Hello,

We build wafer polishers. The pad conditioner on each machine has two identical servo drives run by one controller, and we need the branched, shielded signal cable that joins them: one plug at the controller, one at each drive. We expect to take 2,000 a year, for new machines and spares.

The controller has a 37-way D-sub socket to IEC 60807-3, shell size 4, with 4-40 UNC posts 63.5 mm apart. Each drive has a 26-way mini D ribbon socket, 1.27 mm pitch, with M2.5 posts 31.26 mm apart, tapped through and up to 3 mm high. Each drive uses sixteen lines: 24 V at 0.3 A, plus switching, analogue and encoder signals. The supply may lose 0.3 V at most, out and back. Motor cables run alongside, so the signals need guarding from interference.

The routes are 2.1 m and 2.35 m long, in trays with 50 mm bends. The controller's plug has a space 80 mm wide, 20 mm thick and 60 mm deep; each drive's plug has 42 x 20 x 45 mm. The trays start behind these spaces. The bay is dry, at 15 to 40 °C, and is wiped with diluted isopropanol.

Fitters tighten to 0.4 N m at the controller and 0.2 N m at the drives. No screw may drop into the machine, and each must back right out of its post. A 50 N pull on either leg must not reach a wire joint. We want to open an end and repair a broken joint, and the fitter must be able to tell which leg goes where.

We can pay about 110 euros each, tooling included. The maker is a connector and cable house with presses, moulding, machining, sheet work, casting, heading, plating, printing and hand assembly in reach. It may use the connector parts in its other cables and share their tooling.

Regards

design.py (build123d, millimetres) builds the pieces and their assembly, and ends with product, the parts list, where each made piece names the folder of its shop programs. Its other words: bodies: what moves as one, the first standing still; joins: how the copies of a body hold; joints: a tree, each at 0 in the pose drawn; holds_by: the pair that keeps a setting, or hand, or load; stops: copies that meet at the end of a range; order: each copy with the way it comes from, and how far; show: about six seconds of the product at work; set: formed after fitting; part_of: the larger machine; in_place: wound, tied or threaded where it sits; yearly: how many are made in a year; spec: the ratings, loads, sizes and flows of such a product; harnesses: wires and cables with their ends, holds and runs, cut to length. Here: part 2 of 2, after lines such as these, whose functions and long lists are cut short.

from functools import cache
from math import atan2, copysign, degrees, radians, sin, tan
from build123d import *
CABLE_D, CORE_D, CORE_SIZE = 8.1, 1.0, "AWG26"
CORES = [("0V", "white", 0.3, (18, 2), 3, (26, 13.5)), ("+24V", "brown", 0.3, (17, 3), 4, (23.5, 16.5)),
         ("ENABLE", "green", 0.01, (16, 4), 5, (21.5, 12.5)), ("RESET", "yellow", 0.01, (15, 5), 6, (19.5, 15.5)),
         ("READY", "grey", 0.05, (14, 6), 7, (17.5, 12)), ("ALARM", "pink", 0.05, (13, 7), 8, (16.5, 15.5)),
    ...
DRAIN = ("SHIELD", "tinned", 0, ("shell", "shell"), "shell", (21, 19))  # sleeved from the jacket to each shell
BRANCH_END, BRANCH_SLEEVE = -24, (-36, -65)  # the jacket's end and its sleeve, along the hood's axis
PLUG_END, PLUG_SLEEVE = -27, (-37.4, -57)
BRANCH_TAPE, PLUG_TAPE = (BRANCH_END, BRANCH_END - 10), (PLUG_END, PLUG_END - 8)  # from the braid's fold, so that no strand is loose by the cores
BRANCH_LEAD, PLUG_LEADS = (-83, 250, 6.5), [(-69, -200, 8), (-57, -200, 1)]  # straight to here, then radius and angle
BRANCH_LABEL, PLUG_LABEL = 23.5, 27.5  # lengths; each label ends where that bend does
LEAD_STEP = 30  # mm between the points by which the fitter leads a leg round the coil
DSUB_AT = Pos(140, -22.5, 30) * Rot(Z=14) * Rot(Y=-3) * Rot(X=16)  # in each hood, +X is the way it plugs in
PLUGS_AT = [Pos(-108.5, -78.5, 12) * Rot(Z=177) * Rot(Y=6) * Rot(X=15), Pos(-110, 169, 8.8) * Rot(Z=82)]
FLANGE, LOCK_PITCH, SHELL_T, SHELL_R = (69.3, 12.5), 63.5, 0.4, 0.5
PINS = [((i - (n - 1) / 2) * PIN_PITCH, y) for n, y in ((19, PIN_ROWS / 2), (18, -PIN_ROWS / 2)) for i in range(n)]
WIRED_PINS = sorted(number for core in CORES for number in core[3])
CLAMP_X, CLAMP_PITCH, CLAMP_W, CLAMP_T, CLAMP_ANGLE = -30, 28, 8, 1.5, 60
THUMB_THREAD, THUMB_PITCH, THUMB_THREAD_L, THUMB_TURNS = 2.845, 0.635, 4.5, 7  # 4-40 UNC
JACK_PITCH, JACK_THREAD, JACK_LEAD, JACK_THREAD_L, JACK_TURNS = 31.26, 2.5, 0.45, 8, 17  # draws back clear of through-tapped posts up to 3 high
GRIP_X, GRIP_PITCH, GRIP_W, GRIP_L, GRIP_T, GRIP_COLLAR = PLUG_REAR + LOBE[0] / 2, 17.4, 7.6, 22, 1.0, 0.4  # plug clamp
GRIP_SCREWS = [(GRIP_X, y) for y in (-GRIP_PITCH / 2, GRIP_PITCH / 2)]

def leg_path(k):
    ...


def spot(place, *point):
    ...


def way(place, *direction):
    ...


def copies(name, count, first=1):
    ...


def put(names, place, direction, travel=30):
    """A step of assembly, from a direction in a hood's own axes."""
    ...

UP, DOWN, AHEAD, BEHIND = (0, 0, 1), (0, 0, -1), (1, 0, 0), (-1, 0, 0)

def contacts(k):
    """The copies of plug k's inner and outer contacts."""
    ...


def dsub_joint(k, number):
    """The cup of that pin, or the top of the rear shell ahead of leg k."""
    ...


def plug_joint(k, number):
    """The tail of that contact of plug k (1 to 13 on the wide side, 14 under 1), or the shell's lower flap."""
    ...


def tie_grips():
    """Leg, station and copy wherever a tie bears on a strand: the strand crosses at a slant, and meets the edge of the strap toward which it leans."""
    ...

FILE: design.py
def station(k, s):
    """Place and direction of leg k, s along it from the jacket's end in the D-sub."""
    path = leg_path(k)
    return {"at": list(path @ (s / path.length)), "along": list(path % (s / path.length))}


def leg_holds(k):
    """Name, station and copy of all that holds leg k. The branch clamp grips both legs through their tape; a plug clamp's rear edge bites the bare jacket."""
    length, (straight, radius, angle) = leg_path(k).length, PLUG_LEADS[k]
    ties = [(f"tie {i}", s, copy) for i, (_, s, copy) in enumerate((grip for grip in tie_grips() if grip[0] == k), 1)]
    label_at = length - PLUG_END + straight - abs(radius) * radians(angle)
    label = [] if k else [(f"label {i}", label_at + share * PLUG_LABEL, "Plug label-1") for i, share in ((1, 0.1), (2, 0.9))]
    return [("d-sub clamp", BRANCH_END - CLAMP_X - CLAMP_W / 2, "Branch shield tape-1"), *ties, *label,
            ("plug clamp", length - PLUG_END + (PLUG_TAPE[1] + GRIP_X - GRIP_W / 2) / 2, f"Plug clamp-{k + 1}")]


def harness(k):
    """Leg k: its jacket runs from clamp to clamp through the ties of the coil. In each hood its cores and drain wire fan out slack to their joints: P1 is the D-sub, P2 and P3 the plugs."""
    leg, length, holds = "AB"[k], leg_path(k).length, leg_holds(k)
    ends = {"d-sub": {"on": "Branch clamp-1", "by": "strip", **station(k, 0)},
            "plug": {"on": f"Plug clamp-{k + 1}", "by": "strip", **station(k, length), "keyed": ("shorter leg, with a label", "longer leg, without a label")[k]}}
    jacket, start = ["d-sub"], 0
    for name, end, _ in [*holds, ("plug", length, None)]:
        steps = round((end - start) / LEAD_STEP)
        jacket += [round(end - start, 1), *(station(k, start + (end - start) * i / steps)["at"] for i in range(1, steps)), name]
        start = end
    runs, wires, cores = [jacket], [], []
    for i, (net, colour, amps, pins, number, free) in enumerate([*CORES, DRAIN], 1):
        cores.append([f"{leg}_{net}", str(i), str(i), colour, amps])
        for strip, mm, name, joint in (("d-sub", free[0], f"P1-{pins[k]}", dsub_joint(k, pins[k])), ("plug", free[1], f"P{k + 2}-{number}", plug_joint(k, number))):
            ends[name] = joint
            runs.append({"via": [strip, mm, name], "cover": "shrink"} if number == "shell" else [strip, mm, name])
            wires.append([f"{leg}_{net}", f"{strip}.{i}", f"{name}.1", f"{CORE_SIZE} {colour}", amps])
    return {"name": f"Leg {leg}", "after": "Branch shield tape-1", "ends": ends, "runs": runs, "wires": wires,
            "holds": {name: {"by": copy, **station(k, s), "after": copy} for name, s, copy in holds},
            "cables": [{"kind": f"8x2x{CORE_SIZE} screened grey PVC cable, 300 V", "d": CABLE_D, "from": "d-sub", "to": "plug", "cores": cores}]}


def plug_steps(k):
    """The bare plug is built, and soldered to its leg while both its sides are open."""
    at, n = PLUGS_AT[k], k + 1
    return [{"group": f"plug {n}", "steps": [{"put": [f"Plug insulator-{n}"]}, *(put(comb, at, BEHIND) for comb in contacts(k)),
                                             put(f"Tail holder-{n}", at, BEHIND), put(f"Plug shell-{n}", at, AHEAD)]},
            put(f"@plug {n}", at, AHEAD)]


def plug_hood_steps(k):
    """The clamp and the hood are closed round the soldered plug."""
    at, n = PLUGS_AT[k], k + 1
    two = lambda name: copies(name, 2, 2 * k + 1)
    return [put(f"Plug clamp-{n}", at, DOWN), put(f"Earth plate-{n}", at, UP), put(two("Plug clamp screw"), at, UP),
            put(f"Plug base-{n}", at, DOWN), put(two("Jackscrew"), at, UP), put(f"Plug cover-{n}", at, UP),
            put(two("Plug nut"), at, DOWN), put(two("Plug screw"), at, UP)]


# Locking screws: copy, hood, place across it, pitch, turns to free it
LOCKS = [(f"Thumbscrew-{i + 1}", "Hood base-1", DSUB_AT, s * LOCK_PITCH / 2, THUMB_PITCH, THUMB_TURNS) for i, s in enumerate((-1, 1))]
LOCKS += [(f"Jackscrew-{2 * k + i + 1}", f"Plug base-{k + 1}", PLUGS_AT[k], s * JACK_PITCH / 2, JACK_LEAD, JACK_TURNS) for k in (0, 1) for i, s in enumerate((-1, 1))]
NICKEL, BLACK = "nickel", "#1e1f24 plastic"
SLEEVE = {"material": "HDPE", "finish": "#15161a plastic", "flexible": True}
TIE = {"material": "PA6", "finish": "#101114 plastic", "flexible": True}
LABEL = {"material": "PVC", "finish": "white plastic", "flexible": True}
TAPE = {"material": "copper", "finish": "copper", "flexible": True}


def made(name, material, finish, **more):
    return {name: {"folder": name.lower().replace(" ", "_"), "material": material, "finish": finish, **more}}


def tapped(d, pitch, start, end):
    return {"male": False, "d": d, "pitch": pitch, "from": list(start), "to": list(end)}


product = {
    "name": "Pad conditioner cable assembly",
    "yearly": 2000,
    "part_of": "wafer polisher's pad conditioner",
    "pieces": {
        **made("Hood base", "zinc", NICKEL), **made("Hood cover", "zinc", NICKEL),
        **made("Thumbscrew", "cold-heading steel C10C", NICKEL),
        **made("Front shell", "steel DC01", NICKEL), **made("Rear shell", "steel DC01", NICKEL),
        **made("Front insulator", "PBT-GF30 V0", BLACK), **made("Rear insulator", "PBT-GF30 V0", BLACK),
        **made("Pin", "brass C260", "gold"),
        **made("Branch clamp", "structural steel S355", NICKEL),
        **made("Plug clamp", "steel DC01", NICKEL, threads=[tapped(2, 0.4, (0, y, 0), (0, y, GRIP_T + GRIP_COLLAR)) for _, y in GRIP_SCREWS]),
        **made("Neck insert", "TPE", "#15161a plastic"),
        **made("Plug base", "ABS V0", BLACK), **made("Plug cover", "ABS V0", BLACK),
        **made("Jackscrew", "cold-heading steel C10C", NICKEL),
        **made("Plug shell", "steel DC01", NICKEL, set=True),
        **made("Plug insulator", "PBT-GF30 V0", BLACK), **made("Tail holder", "PBT-GF30 V0", BLACK),
        **made("Ribbon contact", "phosphor bronze", "gold"), **made("Cranked contact", "phosphor bronze", "gold"),
        **made("Earth plate", "phosphor bronze", NICKEL, flexible=True),
        "Hood screw": {"bought": "ISO7045 M3x10"}, "Branch clamp screw": {"bought": "ISO7045 M2.5x6"},
        "Plug screw": {"bought": "ISO7045 M2x12"}, "Plug nut": {"bought": "ISO4032 M2"}, "Plug clamp screw": {"bought": "ISO7045 M2x5"},
        "Eyelet": {"bought": "tubular rivet 3.5 x 0.25", "material": "brass C260", "finish": NICKEL, "set": True},
        "Branch sleeve": {"bought": "polyolefin heat-shrink tube 19/9.5", **SLEEVE}, "Plug sleeve": {"bought": "polyolefin heat-shrink tube 12.7/6.4", **SLEEVE},
        "Joint sleeve": {"bought": "polyolefin heat-shrink tube 2/1", **SLEEVE},
        "Branch shield tape": {"bought": "copper shielding tape 10 mm", **TAPE}, "Plug shield tape": {"bought": "copper shielding tape 8 mm", **TAPE},
        "Branch label": {"bought": "self-laminating cable label 24 x 90", **LABEL}, "Plug label": {"bought": "self-laminating cable label 28 x 55", **LABEL},
        "Short tie": {"bought": "cable tie 100 x 2.5", **TIE},
        "Left long tie": {"bought": "cable tie 200 x 3.6", **TIE}, "Right long tie": {"bought": "cable tie 190 x 3.6", **TIE},
    },
    "bodies": {"frame": ["Hood base-1"], **{copy.lower(): [copy] for copy, *_ in LOCKS}},
    "joins": [
        *[[eyelet, shell, "stake"] for eyelet in copies("Eyelet", 2) for shell in ("Front shell-1", "Rear shell-1")],
        *[[copy, "Rear insulator-1", "press"] for copy in copies("Pin", len(PINS))],
        *[[copy, f"Plug insulator-{k + 1}", "press"] for k in (0, 1) for comb in contacts(k) for copy in comb],
        *[[f"Tail holder-{n}", f"Plug insulator-{n}", "press"] for n in (1, 2)],
        *[[f"Plug shell-{n}", f"Plug insulator-{n}", "stake"] for n in (1, 2)],  # flaps folded shut over lugs
        ["Neck insert-1", "Branch sleeve-1", "press"],  # stretched over it
    ],
    # Unplugged, a locking screw turns and slides freely; plugged in, the equipment's thread leads and holds it
    "joints": [{"name": copy.lower(), "type": "turn-slide", "on": "frame", "moves": copy.lower(), "at": spot(at, 0, y, 0), "axis": way(at, *AHEAD),
                "range": [-pitch * turns, 0], "holds_by": "hand"} for copy, hood, at, y, pitch, turns in LOCKS],
    "stops": [{"joint": f"{copy.lower()}.slide", "at": end, "between": [copy, hood]} for copy, hood, at, y, pitch, turns in LOCKS for end in (-pitch * turns, 0)],
    "harnesses": [harness(0), harness(1)],
    "order": [
        # Sleeves and insert go on the cut legs first: no connector passes them
        put("Plug sleeve-1", PLUGS_AT[0], AHEAD, 35), put("Plug sleeve-2", PLUGS_AT[1], AHEAD, 35),
        put("Branch sleeve-1", DSUB_AT, AHEAD, 45), put("Neck insert-1", DSUB_AT, AHEAD),
        {"put": ["Branch shield tape-1", *copies("Plug shield tape", 2)], "in_place": "wound"},
        *plug_steps(0), *plug_steps(1),
        {"group": "d-sub", "steps": [
            {"put": ["Rear shell-1"]}, put("Rear insulator-1", DSUB_AT, AHEAD), put(copies("Pin", len(PINS)), DSUB_AT, AHEAD),
            put("Front insulator-1", DSUB_AT, AHEAD), put("Front shell-1", DSUB_AT, AHEAD), put(copies("Eyelet", 2), DSUB_AT, AHEAD)]},
        put("@d-sub", DSUB_AT, AHEAD), put(copies("Joint sleeve", len(WIRED_PINS)), DSUB_AT, BEHIND, 5),
        # Every joint is inspected before a hood is shut
        *plug_hood_steps(0), *plug_hood_steps(1),
        put(copies("Thumbscrew", 2), DSUB_AT, BEHIND), put("Hood base-1", DSUB_AT, DOWN),
        put("Branch clamp-1", DSUB_AT, UP), put(copies("Branch clamp screw", 2), DSUB_AT, UP),
        put("Hood cover-1", DSUB_AT, UP), put(copies("Hood screw", 2), DSUB_AT, UP),
        {"put": ["Branch label-1", "Plug label-1"], "in_place": "wound"},
        {"put": [*copies("Short tie", 4), "Left long tie-1", "Right long tie-1"], "in_place": "tied"},
    ],
    "show": [{"move": {f"{copy.lower()}.{how}": -turns * per_turn * out for copy, *_, pitch, turns in LOCKS for how, per_turn in (("slide", pitch), ("turn", 360))}, "seconds": 3} for out in (1, 0)],
    "spec": {
        "volts": 24, "range_c": [15, 40],
        "loads": [{"on": on, "newtons": 50, "way": way(at, *BEHIND)} for on, at in (("Branch clamp-1", DSUB_AT), ("Plug clamp-1", PLUGS_AT[0]))]
                 + [{"joint": "thumbscrew-1.turn", "newton_metres": 0.4}, {"joint": "jackscrew-1.turn", "newton_metres": 0.2}],
        "mates": [["Front shell-1", "D-sub 37 plug, IEC 60807-3"], ["Plug shell-1", "MDR 26 plug"], ["Plug shell-2", "MDR 26 plug"],
                  *[[copy, "4-40 UNC" if pitch == THUMB_PITCH else "M2.5"] for copy, *_, pitch, turns in LOCKS]],
    },
}
